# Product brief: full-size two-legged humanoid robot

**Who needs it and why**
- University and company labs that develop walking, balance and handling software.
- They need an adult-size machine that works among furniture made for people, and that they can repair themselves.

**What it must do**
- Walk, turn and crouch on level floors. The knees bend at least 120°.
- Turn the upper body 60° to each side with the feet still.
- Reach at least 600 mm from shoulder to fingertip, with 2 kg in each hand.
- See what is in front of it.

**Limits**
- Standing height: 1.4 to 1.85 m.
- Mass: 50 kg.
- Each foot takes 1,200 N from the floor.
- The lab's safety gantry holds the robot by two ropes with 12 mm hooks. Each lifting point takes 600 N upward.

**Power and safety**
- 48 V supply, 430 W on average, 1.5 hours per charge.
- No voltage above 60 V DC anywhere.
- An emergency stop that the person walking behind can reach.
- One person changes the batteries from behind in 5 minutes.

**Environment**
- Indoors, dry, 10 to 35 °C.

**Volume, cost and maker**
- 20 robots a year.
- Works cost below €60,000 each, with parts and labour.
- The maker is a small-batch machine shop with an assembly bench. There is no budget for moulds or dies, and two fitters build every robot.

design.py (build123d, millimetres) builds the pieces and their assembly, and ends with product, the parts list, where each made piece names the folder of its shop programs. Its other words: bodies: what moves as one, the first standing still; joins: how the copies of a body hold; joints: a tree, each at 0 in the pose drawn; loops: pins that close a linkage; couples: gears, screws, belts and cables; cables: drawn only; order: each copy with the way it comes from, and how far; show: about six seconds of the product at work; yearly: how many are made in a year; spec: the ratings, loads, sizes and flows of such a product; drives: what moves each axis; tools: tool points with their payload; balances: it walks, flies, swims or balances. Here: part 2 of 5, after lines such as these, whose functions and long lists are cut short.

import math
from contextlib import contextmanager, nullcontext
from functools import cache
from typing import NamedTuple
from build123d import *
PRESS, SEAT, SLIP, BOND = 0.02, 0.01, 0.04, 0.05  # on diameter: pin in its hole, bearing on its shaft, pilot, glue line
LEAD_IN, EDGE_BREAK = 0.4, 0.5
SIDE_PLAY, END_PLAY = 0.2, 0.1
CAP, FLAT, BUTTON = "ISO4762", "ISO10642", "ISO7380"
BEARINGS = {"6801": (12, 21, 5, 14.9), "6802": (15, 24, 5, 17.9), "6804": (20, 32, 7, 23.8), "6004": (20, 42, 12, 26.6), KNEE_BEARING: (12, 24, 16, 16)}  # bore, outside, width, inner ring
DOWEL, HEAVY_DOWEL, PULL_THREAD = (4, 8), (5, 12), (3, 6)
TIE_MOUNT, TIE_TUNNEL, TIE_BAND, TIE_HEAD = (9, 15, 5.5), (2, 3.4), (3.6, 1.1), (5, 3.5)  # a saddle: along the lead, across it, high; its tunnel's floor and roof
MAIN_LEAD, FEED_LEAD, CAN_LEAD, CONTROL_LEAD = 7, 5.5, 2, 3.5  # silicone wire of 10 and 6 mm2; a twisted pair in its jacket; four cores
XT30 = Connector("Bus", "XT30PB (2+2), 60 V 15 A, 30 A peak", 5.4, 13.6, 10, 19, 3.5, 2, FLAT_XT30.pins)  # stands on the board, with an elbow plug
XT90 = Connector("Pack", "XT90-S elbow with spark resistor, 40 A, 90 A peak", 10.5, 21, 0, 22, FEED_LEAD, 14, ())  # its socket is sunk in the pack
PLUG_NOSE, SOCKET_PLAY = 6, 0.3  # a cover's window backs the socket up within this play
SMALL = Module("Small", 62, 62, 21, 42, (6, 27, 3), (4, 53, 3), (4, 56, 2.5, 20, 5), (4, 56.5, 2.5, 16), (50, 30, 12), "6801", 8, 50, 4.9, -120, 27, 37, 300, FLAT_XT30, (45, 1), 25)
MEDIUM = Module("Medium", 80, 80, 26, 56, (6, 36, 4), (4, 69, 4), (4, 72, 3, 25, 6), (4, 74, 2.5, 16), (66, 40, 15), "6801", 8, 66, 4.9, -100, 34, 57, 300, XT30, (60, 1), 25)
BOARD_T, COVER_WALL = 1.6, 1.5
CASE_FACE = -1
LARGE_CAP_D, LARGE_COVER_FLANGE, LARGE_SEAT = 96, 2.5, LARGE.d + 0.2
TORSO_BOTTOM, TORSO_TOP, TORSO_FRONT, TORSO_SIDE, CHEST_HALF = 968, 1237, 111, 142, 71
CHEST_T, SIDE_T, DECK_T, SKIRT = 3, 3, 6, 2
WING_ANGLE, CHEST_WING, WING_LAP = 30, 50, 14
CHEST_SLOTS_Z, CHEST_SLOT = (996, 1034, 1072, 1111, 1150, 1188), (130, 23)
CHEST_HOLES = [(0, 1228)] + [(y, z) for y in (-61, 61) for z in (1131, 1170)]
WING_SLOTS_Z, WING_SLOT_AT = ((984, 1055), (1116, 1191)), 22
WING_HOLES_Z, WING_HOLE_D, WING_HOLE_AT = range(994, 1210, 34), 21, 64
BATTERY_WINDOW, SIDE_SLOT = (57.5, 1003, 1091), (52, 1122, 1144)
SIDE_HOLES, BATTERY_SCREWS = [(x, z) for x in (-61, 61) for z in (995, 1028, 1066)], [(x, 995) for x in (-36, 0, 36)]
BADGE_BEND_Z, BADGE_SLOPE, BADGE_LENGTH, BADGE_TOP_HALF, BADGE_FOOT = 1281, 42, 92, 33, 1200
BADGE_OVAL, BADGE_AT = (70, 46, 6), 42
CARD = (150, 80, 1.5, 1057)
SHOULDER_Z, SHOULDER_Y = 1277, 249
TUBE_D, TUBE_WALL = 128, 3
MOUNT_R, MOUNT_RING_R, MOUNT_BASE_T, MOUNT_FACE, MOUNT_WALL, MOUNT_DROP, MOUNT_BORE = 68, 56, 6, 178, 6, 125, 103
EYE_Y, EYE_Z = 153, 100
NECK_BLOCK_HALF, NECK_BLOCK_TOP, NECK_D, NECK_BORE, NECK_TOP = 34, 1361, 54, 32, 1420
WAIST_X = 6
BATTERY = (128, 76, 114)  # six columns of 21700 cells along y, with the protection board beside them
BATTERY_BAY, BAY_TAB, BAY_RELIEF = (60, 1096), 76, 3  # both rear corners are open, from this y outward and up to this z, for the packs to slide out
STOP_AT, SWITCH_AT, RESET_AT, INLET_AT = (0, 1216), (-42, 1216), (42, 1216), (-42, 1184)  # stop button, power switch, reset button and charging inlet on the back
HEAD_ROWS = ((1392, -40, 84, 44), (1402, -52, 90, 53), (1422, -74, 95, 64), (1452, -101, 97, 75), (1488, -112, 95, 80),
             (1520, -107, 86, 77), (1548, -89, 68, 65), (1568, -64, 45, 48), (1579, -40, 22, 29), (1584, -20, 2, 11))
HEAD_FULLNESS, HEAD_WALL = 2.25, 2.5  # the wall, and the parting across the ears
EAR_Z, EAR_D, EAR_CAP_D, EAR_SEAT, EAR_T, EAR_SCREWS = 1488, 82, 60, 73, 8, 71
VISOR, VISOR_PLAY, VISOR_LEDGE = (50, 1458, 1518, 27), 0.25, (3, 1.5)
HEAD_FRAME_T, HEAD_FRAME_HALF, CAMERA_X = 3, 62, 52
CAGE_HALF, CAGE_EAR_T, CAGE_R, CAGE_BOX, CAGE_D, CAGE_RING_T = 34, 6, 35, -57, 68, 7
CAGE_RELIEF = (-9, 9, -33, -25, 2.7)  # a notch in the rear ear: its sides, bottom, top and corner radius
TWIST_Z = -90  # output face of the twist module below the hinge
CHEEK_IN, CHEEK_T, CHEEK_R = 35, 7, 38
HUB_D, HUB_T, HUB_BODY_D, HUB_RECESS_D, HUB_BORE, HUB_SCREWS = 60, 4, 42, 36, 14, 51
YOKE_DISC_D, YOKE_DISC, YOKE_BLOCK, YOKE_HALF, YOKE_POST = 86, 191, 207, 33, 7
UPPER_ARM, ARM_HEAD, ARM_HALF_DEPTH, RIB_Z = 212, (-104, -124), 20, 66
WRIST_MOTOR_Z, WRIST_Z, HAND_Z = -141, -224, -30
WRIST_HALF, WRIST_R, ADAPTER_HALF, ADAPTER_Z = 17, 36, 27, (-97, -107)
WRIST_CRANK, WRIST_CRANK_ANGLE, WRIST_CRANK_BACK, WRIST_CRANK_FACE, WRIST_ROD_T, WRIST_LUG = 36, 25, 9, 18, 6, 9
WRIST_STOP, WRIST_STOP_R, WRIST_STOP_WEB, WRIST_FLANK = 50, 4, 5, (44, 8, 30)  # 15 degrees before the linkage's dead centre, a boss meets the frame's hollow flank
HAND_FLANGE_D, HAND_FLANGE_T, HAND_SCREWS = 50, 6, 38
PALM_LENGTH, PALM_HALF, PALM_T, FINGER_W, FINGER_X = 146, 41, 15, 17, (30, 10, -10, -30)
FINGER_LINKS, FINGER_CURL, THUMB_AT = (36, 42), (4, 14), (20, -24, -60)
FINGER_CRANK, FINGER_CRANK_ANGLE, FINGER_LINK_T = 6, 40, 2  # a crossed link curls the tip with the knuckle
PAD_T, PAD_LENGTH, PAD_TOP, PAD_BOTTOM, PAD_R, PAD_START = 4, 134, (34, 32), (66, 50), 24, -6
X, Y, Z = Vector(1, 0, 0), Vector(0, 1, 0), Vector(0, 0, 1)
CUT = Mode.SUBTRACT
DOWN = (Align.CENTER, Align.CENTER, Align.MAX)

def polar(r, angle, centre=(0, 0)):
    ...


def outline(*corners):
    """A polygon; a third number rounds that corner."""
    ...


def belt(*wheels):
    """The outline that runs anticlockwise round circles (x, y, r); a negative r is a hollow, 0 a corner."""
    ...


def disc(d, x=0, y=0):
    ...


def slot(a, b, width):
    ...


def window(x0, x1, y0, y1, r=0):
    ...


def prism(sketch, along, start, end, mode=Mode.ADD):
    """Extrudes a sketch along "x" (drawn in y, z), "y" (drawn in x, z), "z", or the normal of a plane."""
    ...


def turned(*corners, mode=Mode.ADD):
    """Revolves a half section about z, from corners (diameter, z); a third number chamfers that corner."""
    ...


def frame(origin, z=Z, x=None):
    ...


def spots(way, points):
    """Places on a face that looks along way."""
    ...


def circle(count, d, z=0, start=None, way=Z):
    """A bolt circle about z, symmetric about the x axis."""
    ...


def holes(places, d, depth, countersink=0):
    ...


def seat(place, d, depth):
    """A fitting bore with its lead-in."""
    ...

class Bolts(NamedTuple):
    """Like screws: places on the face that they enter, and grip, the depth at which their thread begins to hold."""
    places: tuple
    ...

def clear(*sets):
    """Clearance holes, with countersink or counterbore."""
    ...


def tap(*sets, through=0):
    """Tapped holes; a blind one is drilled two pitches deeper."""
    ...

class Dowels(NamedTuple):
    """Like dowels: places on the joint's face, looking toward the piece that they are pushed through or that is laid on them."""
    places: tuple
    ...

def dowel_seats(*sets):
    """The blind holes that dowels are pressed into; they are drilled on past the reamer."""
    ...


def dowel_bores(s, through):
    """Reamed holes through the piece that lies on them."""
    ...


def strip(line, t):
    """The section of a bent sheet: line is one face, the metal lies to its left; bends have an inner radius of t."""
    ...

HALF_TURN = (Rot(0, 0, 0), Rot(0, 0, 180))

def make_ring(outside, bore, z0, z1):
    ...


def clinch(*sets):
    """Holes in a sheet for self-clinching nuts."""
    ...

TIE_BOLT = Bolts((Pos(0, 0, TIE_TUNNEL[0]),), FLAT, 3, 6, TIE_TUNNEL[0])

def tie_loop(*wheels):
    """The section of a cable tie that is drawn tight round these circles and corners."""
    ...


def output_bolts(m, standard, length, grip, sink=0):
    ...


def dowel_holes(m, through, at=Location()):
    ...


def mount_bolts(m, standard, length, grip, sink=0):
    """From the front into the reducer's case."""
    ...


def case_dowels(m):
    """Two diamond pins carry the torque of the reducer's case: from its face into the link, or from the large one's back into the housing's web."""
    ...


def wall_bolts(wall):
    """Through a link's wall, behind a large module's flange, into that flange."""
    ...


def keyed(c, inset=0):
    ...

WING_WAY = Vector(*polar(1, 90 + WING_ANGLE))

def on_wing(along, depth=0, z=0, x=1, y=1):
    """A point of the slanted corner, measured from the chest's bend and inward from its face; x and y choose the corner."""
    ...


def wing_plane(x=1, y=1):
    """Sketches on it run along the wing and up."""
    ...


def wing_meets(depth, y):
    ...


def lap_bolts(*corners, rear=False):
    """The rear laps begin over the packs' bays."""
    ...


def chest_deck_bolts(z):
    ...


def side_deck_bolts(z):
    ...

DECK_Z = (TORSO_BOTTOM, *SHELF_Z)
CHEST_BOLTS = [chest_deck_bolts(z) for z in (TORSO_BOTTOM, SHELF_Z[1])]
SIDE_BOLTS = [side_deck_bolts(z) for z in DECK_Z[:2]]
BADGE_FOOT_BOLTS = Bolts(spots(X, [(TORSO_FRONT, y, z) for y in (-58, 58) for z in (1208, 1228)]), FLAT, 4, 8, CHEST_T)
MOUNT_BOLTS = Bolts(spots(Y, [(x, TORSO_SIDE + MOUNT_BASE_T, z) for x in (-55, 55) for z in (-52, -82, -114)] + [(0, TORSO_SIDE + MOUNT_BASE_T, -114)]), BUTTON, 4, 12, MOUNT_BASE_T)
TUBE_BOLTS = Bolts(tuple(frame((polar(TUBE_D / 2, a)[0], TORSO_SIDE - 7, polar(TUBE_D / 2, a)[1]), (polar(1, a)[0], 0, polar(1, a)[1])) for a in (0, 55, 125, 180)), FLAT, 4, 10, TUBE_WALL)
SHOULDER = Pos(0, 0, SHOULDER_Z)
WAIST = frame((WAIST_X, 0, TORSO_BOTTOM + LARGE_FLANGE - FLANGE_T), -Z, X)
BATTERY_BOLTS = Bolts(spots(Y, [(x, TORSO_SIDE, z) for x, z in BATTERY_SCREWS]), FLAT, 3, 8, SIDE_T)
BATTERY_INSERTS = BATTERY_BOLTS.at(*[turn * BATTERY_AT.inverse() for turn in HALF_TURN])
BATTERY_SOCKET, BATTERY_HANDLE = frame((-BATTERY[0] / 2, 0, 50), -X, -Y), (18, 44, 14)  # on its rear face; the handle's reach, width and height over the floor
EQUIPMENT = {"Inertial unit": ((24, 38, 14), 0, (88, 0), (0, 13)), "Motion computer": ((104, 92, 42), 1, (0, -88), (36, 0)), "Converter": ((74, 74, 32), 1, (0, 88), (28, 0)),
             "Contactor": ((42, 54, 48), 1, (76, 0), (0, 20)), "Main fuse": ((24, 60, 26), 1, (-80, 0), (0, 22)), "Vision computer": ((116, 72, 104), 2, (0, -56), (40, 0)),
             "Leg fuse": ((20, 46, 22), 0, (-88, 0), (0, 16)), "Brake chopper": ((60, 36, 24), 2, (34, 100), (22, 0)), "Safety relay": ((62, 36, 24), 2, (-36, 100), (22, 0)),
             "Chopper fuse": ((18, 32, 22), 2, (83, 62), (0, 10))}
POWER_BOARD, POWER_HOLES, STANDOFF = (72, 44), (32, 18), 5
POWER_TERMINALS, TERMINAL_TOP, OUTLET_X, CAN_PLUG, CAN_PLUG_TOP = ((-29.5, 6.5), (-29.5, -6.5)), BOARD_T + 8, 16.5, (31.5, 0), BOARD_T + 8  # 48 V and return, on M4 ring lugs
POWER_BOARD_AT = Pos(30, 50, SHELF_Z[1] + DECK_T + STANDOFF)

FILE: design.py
POWER_BOLTS = Bolts(spots(Z, [(x * POWER_HOLES[0], y * POWER_HOLES[1], BOARD_T) for x in (-1, 1) for y in (-1, 1)]), CAP, 3, 12, BOARD_T + STANDOFF)


TOP_SHELF_HALF, SHELF_FIELD = 124, (128, 140)
DECK_WINDOWS = (((-42, 42, 78, 128), (-42, 42, -128, -78), (68, 96, 30, 76), (68, 96, -76, -30), (-96, -66, 32, 76), (-96, -66, -76, -32)),
                ((-68, 62, -40, 44), (-96, -48, 52, 80), (-96, -48, -80, -48), (46, 96, 52, 80), (48, 96, -80, -48), (-20, 20, 52, 124), (-28, 28, -124, -48),
                 (-70, -36, 96, 116), (36, 70, 96, 116), (-70, -44, -116, -96), (44, 70, -116, -96)),
                ((-94, -14, -22, 72), (-6, 94, -22, 22), (6, 54, 36, 64), (-49, -23, 84, 116), (21, 47, 84, 116), (-31, 31, -84, -30), (-68, 68, -114, -94), (62, 94, -76, -30), (-94, -62, -76, -30), (72, 94, 26, 43)))


def equipment_place(name):
    _, deck, at, _ = EQUIPMENT[name]
    return Pos(*at, DECK_Z[deck] + DECK_T)


def equipment_bolts(name):
    x, y = EQUIPMENT[name][3]
    return Bolts(spots(-Z, [(x, y, -DECK_T), (-x, -y, -DECK_T)]), FLAT, 4, 14, DECK_T)


def deck_outline():
    front, gap = TORSO_FRONT - CHEST_T, CHEST_T + SIDE_T + 2.5
    a, b = (front, on_wing((on_wing(0, gap).X - front) / -WING_WAY.X, gap).Y), wing_meets(gap, TORSO_SIDE - SIDE_T)
    return outline(*[(x * p[0], y * p[1], 6) for x, y, order in ((1, 1, 1), (-1, 1, -1), (-1, -1, 1), (1, -1, -1)) for p in (a, b)[::order]])


@cache
def make_deck(level):
    """Floor (0) and shelves (1, 2), drawn at their heights."""
    z = DECK_Z[level]
    with BuildPart() as deck:
        prism(deck_outline(), "z", z, z + DECK_T)
        if level == 0:
            seat(frame((WAIST_X, 0, z), -Z), LARGE_SEAT, DECK_T)
            clear(wall_bolts(DECK_T).at(WAIST))
        for opening in DECK_WINDOWS[level]:
            prism(window(*opening, 6.5), "z", z, z + DECK_T, CUT)
        if level != 1:
            tap(chest_deck_bolts(z).at(*HALF_TURN))
        if level != 2:
            tap(side_deck_bolts(z).at(*HALF_TURN))
        else:
            prism(window(-TORSO_FRONT, TORSO_FRONT, -TOP_SHELF_HALF, TOP_SHELF_HALF), "z", z, z + DECK_T, Mode.INTERSECT)
            tap(POWER_BOLTS.at(POWER_BOARD_AT), through=DECK_T)
        screws = [equipment_bolts(name).at(equipment_place(name)) for name in EQUIPMENT if EQUIPMENT[name][1] == level]
        if level:  # a shelf is thinned from below, except at its screws
            bosses = [disc(14, p.position.X, p.position.Y) for b in screws + [POWER_BOLTS.at(POWER_BOARD_AT)] * (level == 2) for p in b.places]
            prism(window(-97, 97, -SHELF_FIELD[level - 1], SHELF_FIELD[level - 1], 6.5) - bosses, "z", z, z + DECK_T / 2, CUT)
        clear(*screws)
    return deck.part


@cache
def make_chest_plate(back=False):
    """The back plate repeats the chest's slots"""
    tip = on_wing(CHEST_WING)
    with BuildPart() as plate:
        prism(strip([(tip.X, -tip.Y), (TORSO_FRONT, -CHEST_HALF), (TORSO_FRONT, CHEST_HALF), (tip.X, tip.Y)], CHEST_T), "z", TORSO_BOTTOM - SKIRT, TORSO_TOP)
        bay, roof = BATTERY_BAY
        for z in CHEST_SLOTS_Z[:-1] if back else CHEST_SLOTS_Z:
            run = bay - CHEST_SLOT[1] if back and z < roof + CHEST_SLOT[1] else (CHEST_SLOT[0] - CHEST_SLOT[1]) / 2
            prism(slot((-run, z), (run, z), CHEST_SLOT[1] - 4 * (z > 1120)), "x", TORSO_FRONT - CHEST_T, TORSO_FRONT, CUT)
        for y in (-1, 1):
            for low, high in WING_SLOTS_Z[back:]:
                prism(slot((WING_SLOT_AT, low + 8), (WING_SLOT_AT, high + 8), CHEST_SLOT[1]), wing_plane(1, y), -CHEST_T, CHEST_T, CUT)
            if back:
                prism(window(y * bay, y * TORSO_SIDE, TORSO_BOTTOM - 20, roof, 6), "x", 0, TORSO_FRONT, CUT)
        clear(lap_bolts((1, 1), (1, -1), rear=back), *CHEST_BOLTS)
        if back:
            holes(spots(X, [(TORSO_FRONT, *at) for at in (STOP_AT, SWITCH_AT, RESET_AT, INLET_AT)]), 22.5, CHEST_T)  # 22 mm panel devices
        else:
            clear(BADGE_FOOT_BOLTS)
            holes(spots(X, [(TORSO_FRONT, *at) for at in CHEST_HOLES]), 3.4, CHEST_T)
    return plate.part


SIDE_NUTS = lap_bolts((1, 1)), lap_bolts((-1, 1), rear=True), MOUNT_BOLTS.at(SHOULDER)


@cache
def make_side_plate():
    """The left one. Beside the pack's bay its rear edge is not bent but stays flat, as a post."""
    corner, tip = wing_meets(CHEST_T, TORSO_SIDE), on_wing(CHEST_WING - WING_LAP, CHEST_T)
    roof, post = BATTERY_BAY[1], 4 - corner[0]
    with BuildPart() as plate:
        prism(strip([(tip.X, tip.Y), corner, (-corner[0], corner[1]), (-tip.X, tip.Y)], SIDE_T), "z", TORSO_BOTTOM - SKIRT, TORSO_TOP)
        prism(window(-TORSO_FRONT, post, 0, TORSO_SIDE), "z", TORSO_BOTTOM - SKIRT, roof, CUT)
        prism(outline((post, TORSO_BOTTOM - SKIRT), (post, roof - BAY_RELIEF), (-BAY_TAB, roof - BAY_RELIEF, 4), (-BAY_TAB, TORSO_BOTTOM - SKIRT, 4)), "y", TORSO_SIDE - SIDE_T, TORSO_SIDE)
        for half, low, high in (BATTERY_WINDOW, SIDE_SLOT, (40, 1170, TORSO_TOP + 10)):
            prism(window(-half, half, low, high, 4), "y", TORSO_SIDE - SIDE_T, TORSO_SIDE, CUT)
        prism(disc(TUBE_D + 1, 0, SHOULDER_Z), "y", TORSO_SIDE - SIDE_T, TORSO_SIDE, CUT)
        for x in (-1, 1):
            for z in (z for z in WING_HOLES_Z if x > 0 or z > roof + WING_HOLE_D):
                prism(disc(WING_HOLE_D, WING_HOLE_AT, z), wing_plane(x, 1), -8, 8, CUT)
        holes(spots(Y, [(x, TORSO_SIDE, z) for x, z in SIDE_HOLES]), 3.4, SIDE_T)
        clear(*SIDE_BOLTS, BATTERY_BOLTS)
        clinch(*SIDE_NUTS)
    return plate.part


BADGE_FACE = Plane((TORSO_FRONT - CHEST_T, 0, BADGE_BEND_Z), x_dir=Y, z_dir=(math.sin(math.radians(BADGE_SLOPE)), 0, math.cos(math.radians(BADGE_SLOPE))))
BADGE_BOLTS = Bolts(tuple(BADGE_FACE.location * Pos(y, BADGE_LENGTH - 9) for y in (-20, 20)), FLAT, 4, 10, CHEST_T)


@cache
def make_badge_plate():
    top = BADGE_FACE.from_local_coords((0, BADGE_LENGTH))
    x = TORSO_FRONT - CHEST_T
    with BuildPart() as plate:
        prism(strip([(x, BADGE_FOOT), (x, BADGE_BEND_Z), (top.X, top.Z)], CHEST_T), "y", -CHEST_HALF + 3, CHEST_HALF - 3)
        for y in (-1, 1):
            prism(outline((y * CHEST_HALF, 36), (y * CHEST_HALF, BADGE_LENGTH + 3), (y * (BADGE_TOP_HALF - 2), BADGE_LENGTH + 3)), BADGE_FACE, -CHEST_T, 0, CUT)
        holes([BADGE_FACE.location * Pos(y, up) for y in (-58, 58) for up in (14, 38)] + list(spots(X, [(x, y, 1254) for y in (-58, 0, 58)])), 3.4, CHEST_T)
        clear(BADGE_BOLTS)
        clinch(BADGE_FOOT_BOLTS)
    return plate.part


@cache
def make_badge():
    width, height, t = BADGE_OVAL
    with BuildPart() as badge:
        with BuildSketch():
            Ellipse(width / 2, height / 2)
        extrude(amount=t)
        with BuildSketch(Plane.XY.offset(t)):
            Ellipse(width / 2 - 4, height / 2 - 4)
        extrude(amount=-0.6, mode=CUT)
    return badge.part


@cache
def make_name_plate():
    with BuildPart() as card:
        prism(window(-CARD[0] / 2, CARD[0] / 2, -CARD[1] / 2, CARD[1] / 2, 2), "z", 0, CARD[2])
    return card.part


SHOULDER_MODULE = frame((0, MOUNT_FACE - MOUNT_WALL - CASE_FACE, 0), Y, X)
SHOULDER_MODULE_BOLTS = mount_bolts(MEDIUM, FLAT, 14, MOUNT_WALL)
EYE_BOLT = Bolts((frame((0, EYE_Y, EYE_Z)),), CAP, 8, 13, 0)
POST_TIE = frame((-11, EYE_Y, EYE_Z - 12), -X, (0, *polar(1, 45)))  # behind the eye's post


@cache
def make_shoulder_mount():
    """About the shoulder's pitch axis."""
    base, leg = TORSO_SIDE + MOUNT_BASE_T, 47
    with BuildPart() as mount:
        post = lambda r: ((11 + r, 75, -r), (11, EYE_Z, 0), (-11, EYE_Z, 0), (-11 - r, 75, -r))
        prism(belt((0, 0, MOUNT_R), (-54, 8 - MOUNT_DROP, 8), (54, 8 - MOUNT_DROP, 8), (0, 0, MOUNT_R), *post(9)), "y", TORSO_SIDE, base)
        prism(belt((0, 0, MOUNT_RING_R), (-leg, -MOUNT_RING_R, 0), (-leg, -MOUNT_DROP, 0), (leg, -MOUNT_DROP, 0), (leg, -MOUNT_RING_R, 0)), "y", base, MOUNT_FACE)
        prism(belt((0, 0, MOUNT_RING_R), *post(20)), "y", base, 2 * EYE_Y - TORSO_SIDE)
        prism(outline((base, -MOUNT_DROP), (MOUNT_FACE, -MOUNT_DROP), (MOUNT_FACE, -53)), "x", -leg - 5, leg + 5, CUT)
        prism(window(-39, 39, -MOUNT_DROP - 10, -52, 6), "y", base, MOUNT_FACE, CUT)
        prism(window(-36, 36, -106, -57, 4), "y", TORSO_SIDE, base, CUT)
        prism(disc(TUBE_D - 2 * TUBE_WALL - 0.2), "y", TORSO_SIDE - 14, TORSO_SIDE)
        prism(disc(MOUNT_BORE + 4), "y", TORSO_SIDE - 14, TORSO_SIDE, CUT)
        prism(window(-TUBE_D, TUBE_D, -TUBE_D, -16), "y", TORSO_SIDE - 14, TORSO_SIDE - 3, CUT)
        prism(disc(MOUNT_BORE), "y", TORSO_SIDE, MOUNT_FACE - MOUNT_WALL - 4, CUT)
        seat(frame((0, MOUNT_FACE - MOUNT_WALL - 4, 0), -Y), MEDIUM.d + SLIP, 4)
        prism(disc(MEDIUM.output_d + 2), "y", TORSO_SIDE, MOUNT_FACE, CUT)
        prism(window(base + 5, MOUNT_FACE - 12, 2, 35, 5.5), "x", -MOUNT_R, MOUNT_R, CUT)
        holes(spots(Y, [(polar(62, a)[0], base, polar(62, a)[1]) for a in (-20, 15, 50, 130, 165, 200)]), 3.4, 3)
        dowel_bores(case_dowels(MEDIUM).at(*[SHOULDER_MODULE * turn for turn in HALF_TURN]), MOUNT_WALL)  # a pair for each side of the robot
        holes(spots(X, [(leg + 2, 160, -62)]) + spots(-X, [(-leg - 2, 160, -62)]), 16, 14)
        clear(MOUNT_BOLTS, SHOULDER_MODULE_BOLTS.at(SHOULDER_MODULE))
        tap(TUBE_BOLTS, through=9)
        tap(EYE_BOLT, TIE_BOLT.at(POST_TIE, frame((11, EYE_Y, EYE_Z - 12), X)))  # a hole for each side of the robot
    return mount.part


@cache
def make_lifting_eye():
    with BuildPart() as eye:  # DIN 580 M8
        turned((0, -13), (8, -13, 0.8), (8, 0), (20, 0), (20, 4), (12, 8), (0, 8))
        with Locations((0, 0, 19)):
            Torus(14, 4, rotation=(0, 90, 0))
    return eye.part


NECK_BOLTS = Bolts(spots(-Z, [(0, y, SHOULDER_Z + TUBE_D / 2 - TUBE_WALL - 0.15) for y in (-21.5, 21.5)]), CAP, 5, 35, NECK_BLOCK_TOP - SHOULDER_Z - TUBE_D / 2 + TUBE_WALL + 0.15)


@cache
def make_shoulder_tube():
    """About the shoulders' pitch axis."""
    with BuildPart() as tube:
        prism(disc(TUBE_D), "y", -TORSO_SIDE, TORSO_SIDE)
        prism(disc(TUBE_D - 2 * TUBE_WALL), "y", -TORSO_SIDE, TORSO_SIDE, CUT)
        for y in (-1, 1):
            prism(outline((-44, y * 46, 16), (44, y * 46, 16), (44, y * 96, 16), (20, y * 120, 16), (-20, y * 120, 16), (-44, y * 96, 16)), "z", 0, TUBE_D, CUT)
            prism(window(y * 125, y * 138, 15, 28, 2.7), "x", 0, TUBE_D, CUT)
        prism(window(-116, 116, -TUBE_D, 6, 26), "x", -TUBE_D, TUBE_D, CUT)
        holes([frame((0, 0, TUBE_D / 2))], NECK_BORE, 8)
        clear(TUBE_BOLTS.at(*HALF_TURN), NECK_BOLTS.at(SHOULDER.inverse()))
    return tube.part


@cache
def make_neck_block():
    half = NECK_BLOCK_HALF
    pad = [BADGE_FACE.from_local_coords((0, up, -CHEST_T)) for up in (BADGE_LENGTH - 19, BADGE_LENGTH + 3)]
    with BuildPart() as block:
        prism(outline((-half, 1320), (pad[0].X, 1320), (pad[0].X, pad[0].Z), (pad[1].X, pad[1].Z, 8.5), (pad[1].X, NECK_BLOCK_TOP), (-half, NECK_BLOCK_TOP)), "y", -half, half)
        prism(disc(TUBE_D, 0, SHOULDER_Z), "y", -half, half, CUT)
        holes([frame((0, 0, NECK_BLOCK_TOP))], NECK_BORE, 40)
        for x0, x1 in ((4 - half, -19), (19, 30)):  # hollow from below
            prism(window(x0, x1, 4 - half, half - 4, 4.5), "z", 1320, NECK_BLOCK_TOP - 3, CUT)
        clear(NECK_BOLTS)
        tap(BADGE_BOLTS, through=20)
    return block.part


HEAD_FRAME_BOLTS = Bolts(circle(4, 43, NECK_TOP + HEAD_FRAME_T), CAP, 4, 10, HEAD_FRAME_T)


@cache
def make_neck_post():
    with BuildPart() as post:
        turned((NECK_BORE, NECK_BLOCK_TOP), (NECK_D, NECK_BLOCK_TOP, 0.5), (NECK_D, NECK_TOP, 0.5), (NECK_BORE, NECK_TOP))
        tap(NECK_BOLTS, HEAD_FRAME_BOLTS)
    return post.part


# ======== Head

EAR = frame((0, EAR_SEAT, EAR_Z), Y, X)
EAR_BOLTS = Bolts(circle(4, EAR_SCREWS, EAR_T), CAP, 3, 20, EAR_T + EAR_SEAT - HEAD_FRAME_HALF, 3.2)
CAMERA_BOLTS = Bolts(spots(-X, [(CAMERA_X - HEAD_FRAME_T, y, EAR_Z) for y in (-22.5, 22.5)]), CAP, 3, 6, HEAD_FRAME_T)


def head_body(wall=0):
    """The helmet, lofted upward; with a wall, the room inside it."""
    wires = []
    for k, (z, back, front, half) in enumerate(HEAD_ROWS):
        below, above = HEAD_ROWS[max(k - 1, 0)], HEAD_ROWS[min(k + 1, len(HEAD_ROWS) - 1)]
        slope = math.atan2((above[2] - above[1] - below[2] + below[1]) / 2, above[0] - below[0])
        lift = wall * math.sin(slope) if k else -wall
        inset = (wall - lift * math.sin(slope)) / math.cos(slope)
        middle, long, wide = (back + front) / 2, (front - back) / 2 - inset, half - inset
        full = lambda v: math.copysign(abs(v) ** (2 / HEAD_FULLNESS), v)
        points = [Vector(middle + long * full(-math.cos(t)), wide * full(math.sin(t)), z + lift) for t in (math.tau * j / 16 for j in range(16))]
        wires.append(Wire([Edge.make_spline(points, periodic=True, parameters=list(range(17)))]))
    return Solid.make_loft(wires)


@cache
def helmet():
    with BuildPart() as shell:
        add(head_body())
        add(head_body(HEAD_WALL), mode=CUT)
        for y in (-1, 1):
            prism(disc(EAR_D + 4, 0, EAR_Z), "y", y * HEAD_FRAME_HALF, y * EAR_SEAT)
            prism(disc(EAR_D + 0.6, 0, EAR_Z), "y", y * EAR_SEAT, y * 90, CUT)
            prism(disc(EAR_CAP_D - 4, 0, EAR_Z), "y", y * HEAD_FRAME_HALF, y * EAR_SEAT, CUT)
        holes(EAR_BOLTS.at(*[turn * EAR for turn in HALF_TURN]).places, 3.6, EAR_BOLTS.grip)
    return shell.part


def visor_outline(gap=0):
    half, low, high, r = VISOR
    return window(-half - gap, half + gap, low - gap, high + gap, r + gap)


@cache
def make_face_shell():
    with BuildPart() as face:
        add(helmet())
        split(bisect_by=Plane.YZ.offset(0.1))
        wide, t = VISOR_LEDGE
        within = lambda gap: Solid.extrude(Plane.YZ.offset(45).location * visor_outline(gap), X * 75)
        add((within(wide) & head_body(HEAD_WALL / 2)) - head_body(HEAD_WALL + t))
        add(within(VISOR_PLAY) - head_body(HEAD_WALL + BOND), mode=CUT)
        prism(visor_outline(-wide), "x", 45, 120, CUT)
    return face.part


@cache
def make_skull():
    with BuildPart() as skull:
        add(helmet())
        split(bisect_by=Plane.YZ.offset(-0.1), keep=Keep.BOTTOM)
    return skull.part


@cache
def make_visor():
    with BuildPart() as visor:
        add(helmet())
        prism(visor_outline(), "x", 45, 120, Mode.INTERSECT)
    return visor.part


@cache
def make_ear_ring():
    with BuildPart() as ring:
        turned((EAR_CAP_D - 12, 0), (EAR_D, 0), (EAR_D, EAR_T, 1.5), (EAR_CAP_D + BOND, EAR_T, 0.5), (EAR_CAP_D + BOND, 3), (EAR_CAP_D - 12, 3))
        clear(EAR_BOLTS)
    return ring.part


@cache
def make_ear_cap():
    r = EAR_CAP_D / 2
    with BuildPart() as cap:
        with BuildSketch(Plane.XZ):
            with BuildLine():
                Polyline((0, EAR_T + 6), (0, EAR_T), (r - 6, EAR_T), (r - 6, 3), (r, 3), (r, EAR_T))
                RadiusArc((r, EAR_T), (0, EAR_T + 6), -(r * r + 36) / 12)
            make_face()
        revolve(axis=Axis.Z)
    return cap.part


@cache
def make_head_frame():
    t, half, top = HEAD_FRAME_T, HEAD_FRAME_HALF, EAR_Z + 33
    with BuildPart() as part:
        prism(strip([(-half, top), (-half, NECK_TOP + 30), (-36, NECK_TOP), (36, NECK_TOP), (half, NECK_TOP + 30), (half, top)], t), "x", -33, 33)
        prism(strip([(30, NECK_TOP), (CAMERA_X, NECK_TOP), (CAMERA_X, EAR_Z + 10)], t), "y", -29, 29)
        prism(disc(40, 0, EAR_Z), "y", -half, half, CUT)
        prism(disc(NECK_BORE), "z", NECK_TOP, NECK_TOP + t, CUT)
        prism(slot((-8, EAR_Z - 2), (8, EAR_Z - 2), 12), "x", CAMERA_X - t, CAMERA_X, CUT)
        clear(HEAD_FRAME_BOLTS, CAMERA_BOLTS)
        tap(EAR_BOLTS.at(*[turn * EAR for turn in HALF_TURN]), through=t)
    return part.part


@cache
def make_camera():
    with BuildPart() as camera:
        prism(slot((-32.5, EAR_Z), (32.5, EAR_Z), 25), "x", CAMERA_X, CAMERA_X + 22)
        holes(spots(X, [(CAMERA_X + 22, y, EAR_Z) for y in (-32, -10, 18, 32)]), 9, 1)
        tap(CAMERA_BOLTS)
    return camera.part


# ======== Bought equipment

@cache
def make_battery():
    (x, y, z), (reach, wide, level) = BATTERY, BATTERY_HANDLE
    with BuildPart() as pack:
        prism(window(-x / 2 - reach, 0, -wide / 2, wide / 2, 8) - window(4 - x / 2 - reach, 0, 4 - wide / 2, wide / 2 - 4, 4), "z", level, level + 8)
        prism(window(-x / 2, x / 2, -y / 2, y / 2, 5), "z", 0, z)
        prism(keyed(XT90, 0.8), Plane(BATTERY_SOCKET), -PLUG_NOSE, 0, CUT)  # keyed, touch-proof socket XT90
        tap(BATTERY_INSERTS)  # blind inserts in both sides of its case
    return pack.part


@cache
def make_equipment(name):
    x, y, z = EQUIPMENT[name][0]
    with BuildPart() as unit:
        prism(window(-x / 2, x / 2, -y / 2, y / 2, 5), "z", 0, z)
        if name in ("Motion computer", "Converter"):
            with Locations((0, 0, z)), GridLocations(7, 0, int(x / 7) - 2, 1):
                Box(3.5, y, 10, align=DOWN, mode=CUT)
        tap(equipment_bolts(name))
    return unit.part


@cache
def make_stop_button():
    with BuildPart() as button:
        turned((0, -32), (22, -32), (22, 0), (29, 0), (29, 8), (20, 8), (20, 14), (38, 14), (38, 24, 5), (0, 24))
    return button.part


@cache
def make_power_switch():
    with BuildPart() as switch:
        turned((0, -32), (22, -32), (22, 0), (25, 0), (25, 2, 1), (17, 2), (17, 1.5), (0, 1.5))
    return switch.part


@cache
def make_charging_inlet():
    with BuildPart() as inlet:
        turned((0, -24), (22, -24), (22, 0), (25, 0), (25, 4, 1), (16, 4), (16, -8), (0, -8))
    return inlet.part


@cache
def make_stop_nut():
    return make_ring(28, 22, -CHEST_T - 5, -CHEST_T)


@cache
def make_power_board():
    x, y = POWER_BOARD
    with BuildPart() as board:
        prism(window(-x / 2, x / 2, -y / 2, y / 2, 3), "z", 0, BOARD_T)
        holes(POWER_BOLTS.places, 3.2, BOARD_T)
        holes([Pos(*at, BOARD_T) for at in POWER_TERMINALS], 4.3, BOARD_T)
    return board.part


# ======== Arm

# A cage carries a hinge module along x, through its origin, and a twist module below it.
HINGE_MODULE = frame((CAGE_HALF - CAGE_EAR_T - CASE_FACE, 0, 0), X, Y)
TWIST_MODULE = frame((0, 0, TWIST_Z), -Z, Y)
CAGE_BOTTOM = TWIST_Z - CASE_FACE - CAGE_RING_T
EAR_MOUNT_BOLTS = mount_bolts(SMALL, FLAT, 12, CAGE_EAR_T)
RING_MOUNT_BOLTS = mount_bolts(SMALL, FLAT, 12, CAGE_RING_T)
RING_BOLTS = Bolts(tuple(frame((*polar(CAGE_D / 2, a), CAGE_BOTTOM + 4), (*polar(1, a), 0)) for a in range(0, 360, 90)), BUTTON, 3, 8, (CAGE_D - SMALL.d) / 2)
RING_DOWELS = Dowels(tuple(frame((*polar(SMALL.d / 2 - 1, a), CAGE_BOTTOM + CAGE_RING_T / 2), (*polar(1, a), 0)) for a in (-67.5, -112.5)))
HUB_FACE = CHEEK_IN + CHEEK_T + HUB_T
HUB_BOLTS = Bolts(circle(6, HUB_SCREWS, HUB_FACE, 0), FLAT, 3, 10, HUB_T)
DRIVE_HUB_BOLTS = output_bolts(SMALL, FLAT, 10, 4)
TO_HUB = Pos(0, 0, CAGE_HALF - CAGE_EAR_T - CASE_FACE)


@cache
def make_arm_cage():
    inner = CAGE_HALF - CAGE_EAR_T
    with BuildPart() as cage:
        prism(belt((0, 0, CAGE_R), (-CAGE_R, CAGE_BOX, 0), (CAGE_R, CAGE_BOX, 0)), "x", -CAGE_HALF, CAGE_HALF)
        prism(window(-CAGE_HALF, CAGE_HALF, -CAGE_R, CAGE_R, 12), "z", CAGE_BOX, CAGE_R, Mode.INTERSECT)
        prism(disc(CAGE_D), "z", CAGE_BOTTOM, CAGE_BOX)
        prism(window(-inner, inner, CAGE_BOX + 8, CAGE_R + 10, 6.5), "y", -CAGE_R, CAGE_R - 3.5, CUT)
        prism(window(-inner, inner, -3, CAGE_R + 10, 6.5), "y", 0, CAGE_R, CUT)
        prism(window(-inner, 8 - inner, -9.5, 8, 3), "y", CAGE_R - 3.5, CAGE_R, CUT)  # lets the plug in
        seat(frame((0, 0, CAGE_BOTTOM), -Z), SMALL.d + SLIP, -CAGE_BOTTOM - SMALL.d / 2)
        seat(frame((-CAGE_HALF, 0, 0), -X), SMALL.d + SLIP, 2 * CAGE_HALF - CAGE_EAR_T)
        prism(window(*CAGE_RELIEF), "x", -CAGE_HALF, -inner, CUT)  # where the two seats run into each other, so that no feather edge is left
        prism(disc(HUB_BODY_D + 3), "x", inner, CAGE_HALF, CUT)
        prism(window(-18, 18, -45, -12, 3), "y", CAGE_R - 12, CAGE_R, CUT)
        prism(window(-20, 20, -49, -39, 3), "x", -CAGE_HALF, CAGE_HALF, CUT)
        for along in "xy":
            prism(window(-15, 15, CAGE_BOTTOM + 11, CAGE_BOX - 3, 3), along, -CAGE_D / 2, CAGE_D / 2, CUT)
        holes(spots(Y, [(x, CAGE_R, z) for x in (-15, 15) for z in (-7, -51)]), 2.8, 4)
        clear(EAR_MOUNT_BOLTS.at(HINGE_MODULE), RING_BOLTS)
        dowel_bores(case_dowels(SMALL).at(HINGE_MODULE), CAGE_EAR_T)
        dowel_bores(RING_DOWELS, 5)
    return cage.part


CAGE_TIE_Z, CAGE_CORNER = -42, (12 - CAGE_HALF, CAGE_R - 12, 12)


def cage_lead(layer):
    """Where a bundle lies on the cage's rear corner: the inner one (0), or the outer one (1)."""
    return frame((*polar(CAGE_CORNER[2] + (layer + 0.5) * (XT30.lead + 0.1), 135, CAGE_CORNER[:2]), CAGE_TIE_Z), (*polar(1, 135), 0), -Z)

@cache
def make_cage_tie():
    """Through two of the cage's windows, round its corner post and both bundles of leads."""
    (band, t), (head, rise), r, inner = TIE_BAND, TIE_HEAD, XT30.lead / 2, CAGE_HALF - CAGE_EAR_T
    outer = Pos(0, 0, -CAGE_TIE_Z) * cage_lead(1)
    ends = sorted(((*tuple((outer * Pos(0, way * (r + CAN_LEAD / 2 + 0.1))).position)[:2], r) for way in (1, -1)), reverse=True)
    with BuildPart() as tie:
        prism(tie_loop((-17.1, CAGE_R - 3.5, 0), (-17.1, CAGE_R, 0), *ends, (-CAGE_HALF, 19.1, 0), (-inner, 19.1, 0)), "z", -band / 2, band / 2)
        prism(window(-head / 2, head / 2, -head / 2, head / 2, 1), Plane(outer), r + t / 2, r + t + rise)
    return tie.part


@cache
def make_cage_ring():
    """In the twist module's frame."""
    bore, outside, face = HUB_BODY_D + 3, SMALL.d - 0.02, CASE_FACE + CAGE_RING_T
    with BuildPart() as ring:
        turned((bore, CASE_FACE), (outside, CASE_FACE, LEAD_IN), (outside, face, 0.2), (bore, face))
        clear(RING_MOUNT_BOLTS)
        tap(RING_BOLTS.at(TWIST_MODULE.inverse()), through=9.5)
        dowel_bores(case_dowels(SMALL), CAGE_RING_T)
        holes([TWIST_MODULE.inverse() * p * Pos(0, 0, 1.5) for p in RING_DOWELS.places], DOWEL[0], 10)
    return ring.part


@cache
def make_arm_hub(drives):
    """Along z, measured from the middle of the hinge."""
    flange, body = HUB_FACE - HUB_T, HUB_BODY_D - SLIP
    if drives:
        foot, floor, bore = TO_HUB.position.Z, TO_HUB.position.Z + DRIVE_HUB_BOLTS.grip, HUB_BORE
        inner = ((bore, foot), (body, foot, LEAD_IN))
    else:
        spigot, _, width, shoulder = BEARINGS["6802"]
        floor, bore = CHEEK_IN + 3, 11
        inner = ((bore, CAGE_HALF - width), (spigot + SEAT, CAGE_HALF - width, LEAD_IN), (spigot + SEAT, CAGE_HALF), (round(shoulder), CAGE_HALF), (round(shoulder), CHEEK_IN), (body, CHEEK_IN, LEAD_IN))
    with BuildPart() as hub:
        turned(*inner, (body, flange), (HUB_D, flange), (HUB_D, HUB_FACE, 0.8), (HUB_RECESS_D, HUB_FACE, 1.2), (HUB_RECESS_D, floor), (bore, floor, 0.5))
        clear(HUB_BOLTS)
        if drives:
            clear(DRIVE_HUB_BOLTS.at(TO_HUB))
            dowel_holes(SMALL, DRIVE_HUB_BOLTS.grip, TO_HUB)
    return hub.part


# Cheeks are drawn flat, along z from the middle of their hinge, with x toward their root.
YOKE_BOLTS = Bolts(spots(Z, [(SHOULDER_Y - (YOKE_DISC + YOKE_BLOCK) / 2, y, CHEEK_IN + CHEEK_T) for y in (-10, 0, 10)]), FLAT, 3, 12, CHEEK_T)
YOKE_DOWELS = Dowels(spots(Z, [(SHOULDER_Y - (YOKE_DISC + YOKE_BLOCK) / 2, y, CHEEK_IN) for y in (-19, 19)]))
ARM_HEAD_BOLTS = Bolts(spots(Z, [(UPPER_ARM + ARM_HEAD[0] - 6.5, y, CHEEK_IN + CHEEK_T) for y in (-12, 0, 12)]), FLAT, 4, 14, CHEEK_T)
ARM_HEAD_DOWELS = Dowels(spots(Z, [(UPPER_ARM + ARM_HEAD[1] + 4.5, y, CHEEK_IN) for y in (-14, 14)]), HEAVY_DOWEL)
RIB_BOLTS = Bolts(spots(Z, [(RIB_Z, y, CHEEK_IN + CHEEK_T) for y in (-13.5, 13.5)]), FLAT, 3, 12, CHEEK_T)
YOKE_CHEEKS = [frame((0, SHOULDER_Y, 0), way, -Y) for way in (X, -X)]
ARM_CHEEKS = [frame((0, 0, -UPPER_ARM), way, Z) for way in (Y, -Y)]


def cheek(shape, root, *windows):
    outer = CHEEK_IN + CHEEK_T
    with BuildPart() as part:
        prism(shape, "z", CHEEK_IN, outer)
        fillet([e for e in part.faces().sort_by(Axis.Z)[-1].edges() if e.center().X < root - 0.1], 3)
        seat(frame((0, 0, outer)), HUB_BODY_D, CHEEK_T)
        for opening in windows:
            prism(opening, "z", CHEEK_IN, outer, CUT)
        tap(HUB_BOLTS.at(Rot(0, 0, 90)) if windows else HUB_BOLTS, through=CHEEK_T)
        clear(*((ARM_HEAD_BOLTS, RIB_BOLTS) if windows else (YOKE_BOLTS,)))
        dowel_bores(ARM_HEAD_DOWELS if windows else YOKE_DOWELS, CHEEK_T)
    return part.part


@cache
def make_shoulder_cheek():
    root = SHOULDER_Y - YOKE_DISC
    return cheek(belt((0, 0, CHEEK_R), (root, -YOKE_HALF, 0), (root, YOKE_HALF, 0)), root)


@cache
def make_arm_cheek():
    root, half, blend = UPPER_ARM + ARM_HEAD[0], ARM_HALF_DEPTH, 14
    neck = math.sqrt((CHEEK_R + blend) ** 2 - (half + blend) ** 2) + 0.5
    shape = belt((0, 0, CHEEK_R), (neck, -half - blend, -blend), (root, -half, 0), (root, half, 0), (neck, half + blend, -blend))
    return cheek(shape, root, slot((CHEEK_R + 12, 0), (root - 22, 0), 17))


YOKE_OUTPUT_BOLTS = output_bolts(MEDIUM, CAP, 16, 9)


@cache
def make_shoulder_base():
    """In the shoulder module's frame."""
    start = SHOULDER_MODULE.position.Y
    with BuildPart() as base:
        turned((HUB_BORE, 0), (MEDIUM.output_d, 0, LEAD_IN), (MEDIUM.output_d, MOUNT_FACE + 1 - start), (YOKE_DISC_D, MOUNT_FACE + 1 - start, 0.5), (YOKE_DISC_D, YOKE_DISC - start), (HUB_BORE, YOKE_DISC - start))
        prism(window(-CHEEK_IN, CHEEK_IN, -YOKE_HALF, YOKE_HALF) & disc(YOKE_DISC_D), "z", YOKE_DISC - start, YOKE_BLOCK - start)
        prism(window(YOKE_POST - CHEEK_IN, CHEEK_IN - YOKE_POST, -YOKE_DISC_D, YOKE_DISC_D), "z", YOKE_DISC - start, YOKE_BLOCK - start, CUT)  # room for the plugs and their leads
        holes([frame((0, 0, YOKE_DISC - start))], 50, YOKE_DISC - start - YOKE_OUTPUT_BOLTS.grip, 52)
        prism(disc(YOKE_DISC_D - 7) - disc(MEDIUM.output_d + 4), "z", 0, YOKE_DISC - start - 5, CUT)  # hollow at the back
        holes(spots(Z, [(*polar(36, a), YOKE_DISC - start) for a in (70, 90, 110, 250, 270, 290)]), 3.4, 5)
        clear(YOKE_OUTPUT_BOLTS)
        dowel_holes(MEDIUM, YOKE_OUTPUT_BOLTS.grip)
        cheeks = [SHOULDER_MODULE.inverse() * c for c in YOKE_CHEEKS]
        tap(YOKE_BOLTS.at(*cheeks), through=YOKE_POST)
        dowel_seats(YOKE_DOWELS.at(*cheeks))
    return base.part


ARM_HEAD_OUTPUT_BOLTS = output_bolts(SMALL, CAP, 12, 6)


@cache
def make_arm_head():
    """In its cage's frame."""
    top, bottom = ARM_HEAD
    with BuildPart() as head:
        prism(disc(HUB_BODY_D), "z", CAGE_BOTTOM - 1, TWIST_Z)
        prism(disc(CAGE_D), "z", top, CAGE_BOTTOM - 1)
        prism(window(-ARM_HALF_DEPTH, ARM_HALF_DEPTH, -CHEEK_IN, CHEEK_IN), "z", bottom, top)
        prism(window(-CAGE_D, CAGE_D, 11 - CHEEK_IN, CHEEK_IN - 11), "z", bottom, top, CUT)
        holes([frame((0, 0, bottom), -Z)], 35, TWIST_Z - bottom - ARM_HEAD_OUTPUT_BOLTS.grip)
        holes([frame((0, 0, TWIST_Z))], HUB_BORE, 8)
        clear(ARM_HEAD_OUTPUT_BOLTS.at(TWIST_MODULE))
        dowel_holes(SMALL, ARM_HEAD_OUTPUT_BOLTS.grip, TWIST_MODULE)
        tap(ARM_HEAD_BOLTS.at(*ARM_CHEEKS))
        dowel_seats(ARM_HEAD_DOWELS.at(*ARM_CHEEKS))
    return head.part


@cache
def make_arm_rib():
    """It lies above the plugs and leads of the folded forearm."""
    z = RIB_Z - UPPER_ARM
    with BuildPart() as rib:
        prism(window(-17.5, 17.5, -CHEEK_IN, CHEEK_IN), "z", z - 3.5, z + 3.5)
        prism(window(-13, 13, -24, 24, 8), "z", z - 4, z + 4, CUT)
        tap(RIB_BOLTS.at(*ARM_CHEEKS))
    return rib.part


# The wrist is drawn from the elbow, with y outward.
ADAPTER_OUTPUT_BOLTS = output_bolts(SMALL, CAP, 16, TWIST_Z - ADAPTER_Z[1], TWIST_Z - ADAPTER_Z[1] - 10)
ADAPTER_BOLTS = Bolts(tuple(frame((x, y * (ADAPTER_HALF + 6), sum(ADAPTER_Z) / 2), Y * y) for x in (-4.5, 4.5) for y in (-1, 1)), FLAT, 3, 12, 6)
ADAPTER_DOWELS = Dowels(tuple(frame((x, y * ADAPTER_HALF, sum(ADAPTER_Z) / 2), Y * y) for x in (-12.5, 12.5) for y in (-1, 1)), HEAVY_DOWEL)  # pull dowels, flush with the frame
WRIST_MODULE = frame((WRIST_HALF - CAGE_EAR_T - CASE_FACE, 0, WRIST_MOTOR_Z), X, Z)
WRIST_LEVER = polar(WRIST_CRANK, 180 + WRIST_CRANK_ANGLE)
WRIST_CRANK_BOLTS = output_bolts(SMALL, CAP, 20, WRIST_CRANK_FACE, 4)
HAND_BOLTS = Bolts(circle(4, HAND_SCREWS, HAND_Z + HAND_FLANGE_T), FLAT, 3, 12, HAND_FLANGE_T)
WRIST_ROD_X = (WRIST_MODULE.position.X + WRIST_CRANK_FACE + SIDE_PLAY, WRIST_HALF + SIDE_PLAY)  # inner faces of its two eyes
WRIST_PIN_D = 6
WRIST_TIE, HAND_LEAD = frame((-WRIST_HALF, 0, WRIST_Z + 17), -X, -Z), (-HAND_FLANGE_D / 2 - 4, 0, -3)  # on the frame's rear ear; the end of the hand's lead boss


@cache
def make_wrist_adapter():
    top, bottom = ADAPTER_Z
    with BuildPart() as adapter:
        prism(disc(HUB_BODY_D), "z", top, TWIST_Z)
        prism(window(-HUB_BODY_D / 2, HUB_BODY_D / 2, -ADAPTER_HALF, ADAPTER_HALF, 4), "z", bottom, top)
        holes([frame((0, 0, TWIST_Z))], HUB_BORE, TWIST_Z - bottom)
        clear(ADAPTER_OUTPUT_BOLTS.at(TWIST_MODULE))
        dowel_holes(SMALL, TWIST_Z - bottom, TWIST_MODULE)
        tap(ADAPTER_BOLTS)
        dowel_seats(ADAPTER_DOWELS)
    return adapter.part


@cache
def make_wrist_frame():
    top, bottom = ADAPTER_Z
    side, gap = ADAPTER_HALF + 6, WRIST_LUG + SIDE_PLAY
    flank = lambda y: (y * WRIST_FLANK[0], WRIST_Z + WRIST_FLANK[1], -WRIST_FLANK[2])
    with BuildPart() as part:
        prism(belt((-side, top, 0), (-side, bottom, 0), (0, WRIST_MOTOR_Z, WRIST_R), flank(-1), (0, WRIST_Z, 10), flank(1), (0, WRIST_MOTOR_Z, WRIST_R), (side, bottom, 0), (side, top, 0)), "x", -WRIST_HALF, WRIST_HALF)
        prism(window(-ADAPTER_HALF, ADAPTER_HALF, bottom - 0.3, top), "x", -WRIST_HALF, WRIST_HALF, CUT)
        seat(frame((-WRIST_HALF, 0, WRIST_MOTOR_Z), -X), SMALL.d + SLIP, 2 * WRIST_HALF - CAGE_EAR_T)
        prism(disc(HUB_BODY_D + 3, 0, WRIST_MOTOR_Z), "x", 0, WRIST_HALF, CUT)
        prism(outline((-20, WRIST_MOTOR_Z - 36, 3.5), (-9, WRIST_Z + 26, 3.5), (9, WRIST_Z + 26, 3.5), (20, WRIST_MOTOR_Z - 36, 3.5)), "x", -WRIST_HALF, WRIST_HALF, CUT)
        prism(window(-gap, gap, WRIST_Z - 20, WRIST_Z + 22, 6.5), "y", -side, side, CUT)
        holes([frame((WRIST_HALF, 0, WRIST_Z), X)], WRIST_PIN_D, 2 * WRIST_HALF, WRIST_PIN_D + 0.6)
        clear(ADAPTER_BOLTS, EAR_MOUNT_BOLTS.at(WRIST_MODULE))
        dowel_bores(ADAPTER_DOWELS, side - ADAPTER_HALF)
        dowel_bores(case_dowels(SMALL).at(WRIST_MODULE), CAGE_EAR_T)
        tap(TIE_BOLT.at(WRIST_TIE))
        holes([frame((0, y * WRIST_R, WRIST_MOTOR_Z), Y * y) for y in (-1, 1)], 3.4, WRIST_R - SMALL.d / 2 + 1)
    return part.part


@cache
def make_wrist_crank():
    """On the module's output, its pin along x."""
    with BuildPart() as crank:
        turned((HUB_BORE, 0), (HUB_BODY_D, 0, LEAD_IN), (HUB_BODY_D, 6), (HUB_D, 6), (HUB_D, 12), (HUB_BORE, 12))
        prism(belt((0, 0, 21), (WRIST_CRANK, 0, 7)) - disc(HUB_BORE), "z", WRIST_CRANK_BACK, WRIST_CRANK_FACE)
        holes([frame((WRIST_CRANK, 0, WRIST_CRANK_FACE))], WRIST_PIN_D, 12, WRIST_PIN_D + 0.6)
        holes(circle(6, HUB_SCREWS, 12)[1:-1], 3.4, 6)
        clear(WRIST_CRANK_BOLTS)
        dowel_holes(SMALL, WRIST_CRANK_FACE)
    return crank.part


@cache
def make_wrist_rod():
    """Hangs from its upper eye, and is cranked toward the hand's lug."""
    length, t = WRIST_MOTOR_Z - WRIST_Z, WRIST_ROD_T
    upper, lower = WRIST_ROD_X
    with BuildPart() as rod:
        prism(belt((0, 0, 7), (-9.5, -10, -5), (-9.5, 10 - length, -5), (0, -length, 7), (9.5, 10 - length, -5), (9.5, -10, -5)), "x", lower, upper + t)
        knee = 22 - length
        prism(outline((upper, 10), (upper, knee + 4, 3.5), (lower, knee - 4, 3), (lower, -length - 10), (lower + t, -length - 10), (lower + t, knee - 7.5, 3.5), (upper + t, knee + 0.5, 3), (upper + t, 10)), "y", -10, 10, Mode.INTERSECT)
        holes([frame((upper + t, 0, 0), X), frame((lower, 0, -length), -X)], WRIST_PIN_D + 2, t, WRIST_PIN_D + 2.6)
    return rod.part


@cache
def make_hand_flange():
    """From the wrist's pivot."""
    top = HAND_Z + HAND_FLANGE_T
    met = Vector(*polar(WRIST_FLANK[2] - WRIST_STOP_R, 160, WRIST_FLANK[:2]))
    stop = tuple(met.rotate(Axis.Z, -WRIST_STOP))[:2]
    with BuildPart() as flange:
        prism(disc(HAND_FLANGE_D), "z", HAND_Z, top)
        prism(belt((0, 0, 9), (*WRIST_LEVER, 7), (WRIST_LEVER[0] + 4, top, 0), (9, top, 0), (13, top + 10, -4), (*stop, WRIST_STOP_R + 1)), "x", -WRIST_LUG, WRIST_LUG)
        for x in (-1, 1):
            prism(disc(28, *stop), "x", x * WRIST_STOP_WEB, x * WRIST_LUG, CUT)  # clears the round corners of the fork
            prism(disc(2 * WRIST_STOP_R, *stop), "x", x * WRIST_STOP_WEB, x * WRIST_HALF)
        prism(disc(14, *WRIST_LEVER), "x", -WRIST_HALF, WRIST_HALF)
        holes([frame((WRIST_LUG, 0, 0), X)], WRIST_PIN_D + 2, 2 * WRIST_LUG, WRIST_PIN_D + 2.6)
        holes([frame((WRIST_HALF, *WRIST_LEVER), X)], WRIST_PIN_D, 2 * WRIST_HALF, WRIST_PIN_D + 0.6)
        clear(HAND_BOLTS)
    return flange.part


KNUCKLE_R = 8
FINGER_JOINT = polar(FINGER_LINKS[0], 270 - FINGER_CURL[0])
LINK_ROOT, LINK_END = polar(FINGER_CRANK, -FINGER_CRANK_ANGLE), polar(FINGER_CRANK, 180 + FINGER_CRANK_ANGLE, FINGER_JOINT)  # its pins in the palm and in the tip
KNUCKLES = [Pos(x, 0, 4 - PALM_LENGTH) for x in FINGER_X] + [frame(THUMB_AT, Z, -Y)]


@cache
def make_palm():
    """Hangs from its flange, the palm toward -y; the fingers' five actuators lie inside it"""
    with BuildPart() as palm:
        add(pad_body(0.7 * PAD_T))  # the cuff, on which the tie squeezes the foam by 30 %
        prism(window(-100, 100, -100, 100), "z", -32, -12, Mode.INTERSECT)
        prism(disc(HAND_FLANGE_D), "z", -12, 0)
        prism(slot((-3, HAND_LEAD[2]), (3, HAND_LEAD[2]), 5.4), "x", HAND_LEAD[0], 0)  # its leads are moulded into this boss
        prism(outline((-24, -28), (-PALM_HALF, -80, 30), (-PALM_HALF, -PALM_LENGTH), (PALM_HALF, -PALM_LENGTH), (PALM_HALF, -80, 30), (24, -28)), "y", -PALM_T, PALM_T)
        half, z = FINGER_W / 2 + 0.1, KNUCKLES[0].position.Z
        for x in FINGER_X:
            prism(outline((-20, z - 12), (20, z - 12), (20, z), (KNUCKLE_R + 0.5, z), (KNUCKLE_R + 0.5, z + 9, 8), (-20, z + 9)), "x", x - half, x + half, CUT)
        x, y, z = THUMB_AT
        prism(disc(2 * KNUCKLE_R, x, z), "y", y + half, 0)
        prism(disc(2 * KNUCKLE_R, x, z), "y", y - half - 1.5, y - half)
        for knuckle in KNUCKLES:
            for pin in (disc(3), disc(2, *LINK_ROOT)):
                prism(pin, Plane(knuckle * Plane.YZ.location), -half, half)
        holes(HAND_BOLTS.at(Pos(0, 0, -HAND_Z)).mouths(), HAND_BOLTS.m, HAND_BOLTS.thread)
    return palm.part


def finger_angles(bend):
    """How far the link and the tip have turned, against palm and finger, when the knuckle is bent."""
    heading = lambda a, b: math.degrees(math.atan2(b[1] - a[1], b[0] - a[0]))
    joint, link = polar(FINGER_LINKS[0], 270 - FINGER_CURL[0] - bend), math.dist(LINK_ROOT, LINK_END)
    far = math.dist(joint, LINK_ROOT)
    crank = heading(joint, LINK_ROOT) + math.degrees(math.acos((FINGER_CRANK ** 2 + far ** 2 - link ** 2) / (2 * FINGER_CRANK * far)))
    return (heading(LINK_ROOT, LINK_END) - heading(LINK_ROOT, polar(FINGER_CRANK, crank, joint)) + 180) % 360 - 180, 180 + FINGER_CRANK_ANGLE - crank - bend


FINGER_FORK, FINGER_TONGUE, FINGER_SLOT = 12, 5, FINGER_LINK_T / 2 + 0.1


@cache
def make_finger():
    """The two metal cheeks of a finger's first link, about its knuckle, and the pin of its middle joint."""
    half = FINGER_W / 2
    with BuildPart() as finger:
        prism(belt((0, 0, KNUCKLE_R), (*FINGER_JOINT, 7.5)) - disc(3.1), "x", -half, half)
        prism(outline((0, 0), polar(20, -60), polar(20, 60)) - disc(2 * FINGER_CRANK - 3), "x", -half, half, CUT)
        prism(window(-20, 20, -60, 20), "x", -FINGER_SLOT, FINGER_SLOT, CUT)
        prism(disc(2 * FINGER_FORK, *FINGER_JOINT), "x", -FINGER_TONGUE - 0.1, FINGER_TONGUE + 0.1, CUT)
        prism(disc(3, *FINGER_JOINT), "x", -half, half)
        for x in (-1, 1):
            holes([frame((x * half, *FINGER_JOINT), X * x)], 5.2, 1)
    return finger.part


@cache
def make_fingertip():
    tip = polar(FINGER_LINKS[1] - 7, 270 - sum(FINGER_CURL), FINGER_JOINT)
    with BuildPart() as pad:
        prism(belt((*FINGER_JOINT, 7.4), (*tip, 6.5)), "x", -FINGER_W / 2 + 1, FINGER_W / 2 - 1)
        fillet(pad.edges().filter_by(Axis.X, reverse=True), 4)
        for x0, x1 in ((-FINGER_W, -FINGER_TONGUE), (-FINGER_SLOT, FINGER_SLOT), (FINGER_TONGUE, FINGER_W)):
            prism(disc(2 * FINGER_FORK, *FINGER_JOINT), "x", x0, x1, CUT)
        prism(disc(3.1, *FINGER_JOINT), "x", -FINGER_W, FINGER_W, CUT)
        prism(disc(2, *LINK_END), "x", -2 * FINGER_SLOT, 2 * FINGER_SLOT)
    return pad.part


@cache
def make_finger_link():
    with BuildPart() as part:
        prism(slot(LINK_ROOT, LINK_END, 2), "x", -FINGER_LINK_T / 2, FINGER_LINK_T / 2)
        for eye in (LINK_ROOT, LINK_END):
            prism(disc(4, *eye), "x", -FINGER_LINK_T / 2, FINGER_LINK_T / 2)
            prism(disc(2.06, *eye), "x", -FINGER_LINK_T / 2, FINGER_LINK_T / 2, CUT)
    return part.part


def pad_half(z, wall=0):
    lean = [(b - a) / PAD_LENGTH for a, b in zip(PAD_TOP, PAD_BOTTOM)]
    return [a - z * s - wall * math.hypot(1, s) for a, s in zip(PAD_TOP, lean)]


def pad_body(wall=0):
    """A tapered sleeve with round corners; with a wall, the room inside it."""
    (x0, y0), (x1, y1), bottom = pad_half(0, wall), pad_half(-PAD_LENGTH - 20, wall), -PAD_LENGTH - 20
    body = Solid.extrude(Plane.XZ.offset(-100).location * outline((x0, 0), (-x0, 0), (-x1, bottom), (x1, bottom)), -Y * 200)
    body = (body & Solid.extrude(Plane.YZ.offset(-100).location * outline((y0, 0), (-y0, 0), (-y1, bottom), (y1, bottom)), X * 200)).solid()
    return body.fillet(PAD_R - wall, [e for e in body.edges() if e.bounding_box().size.Z > 1])
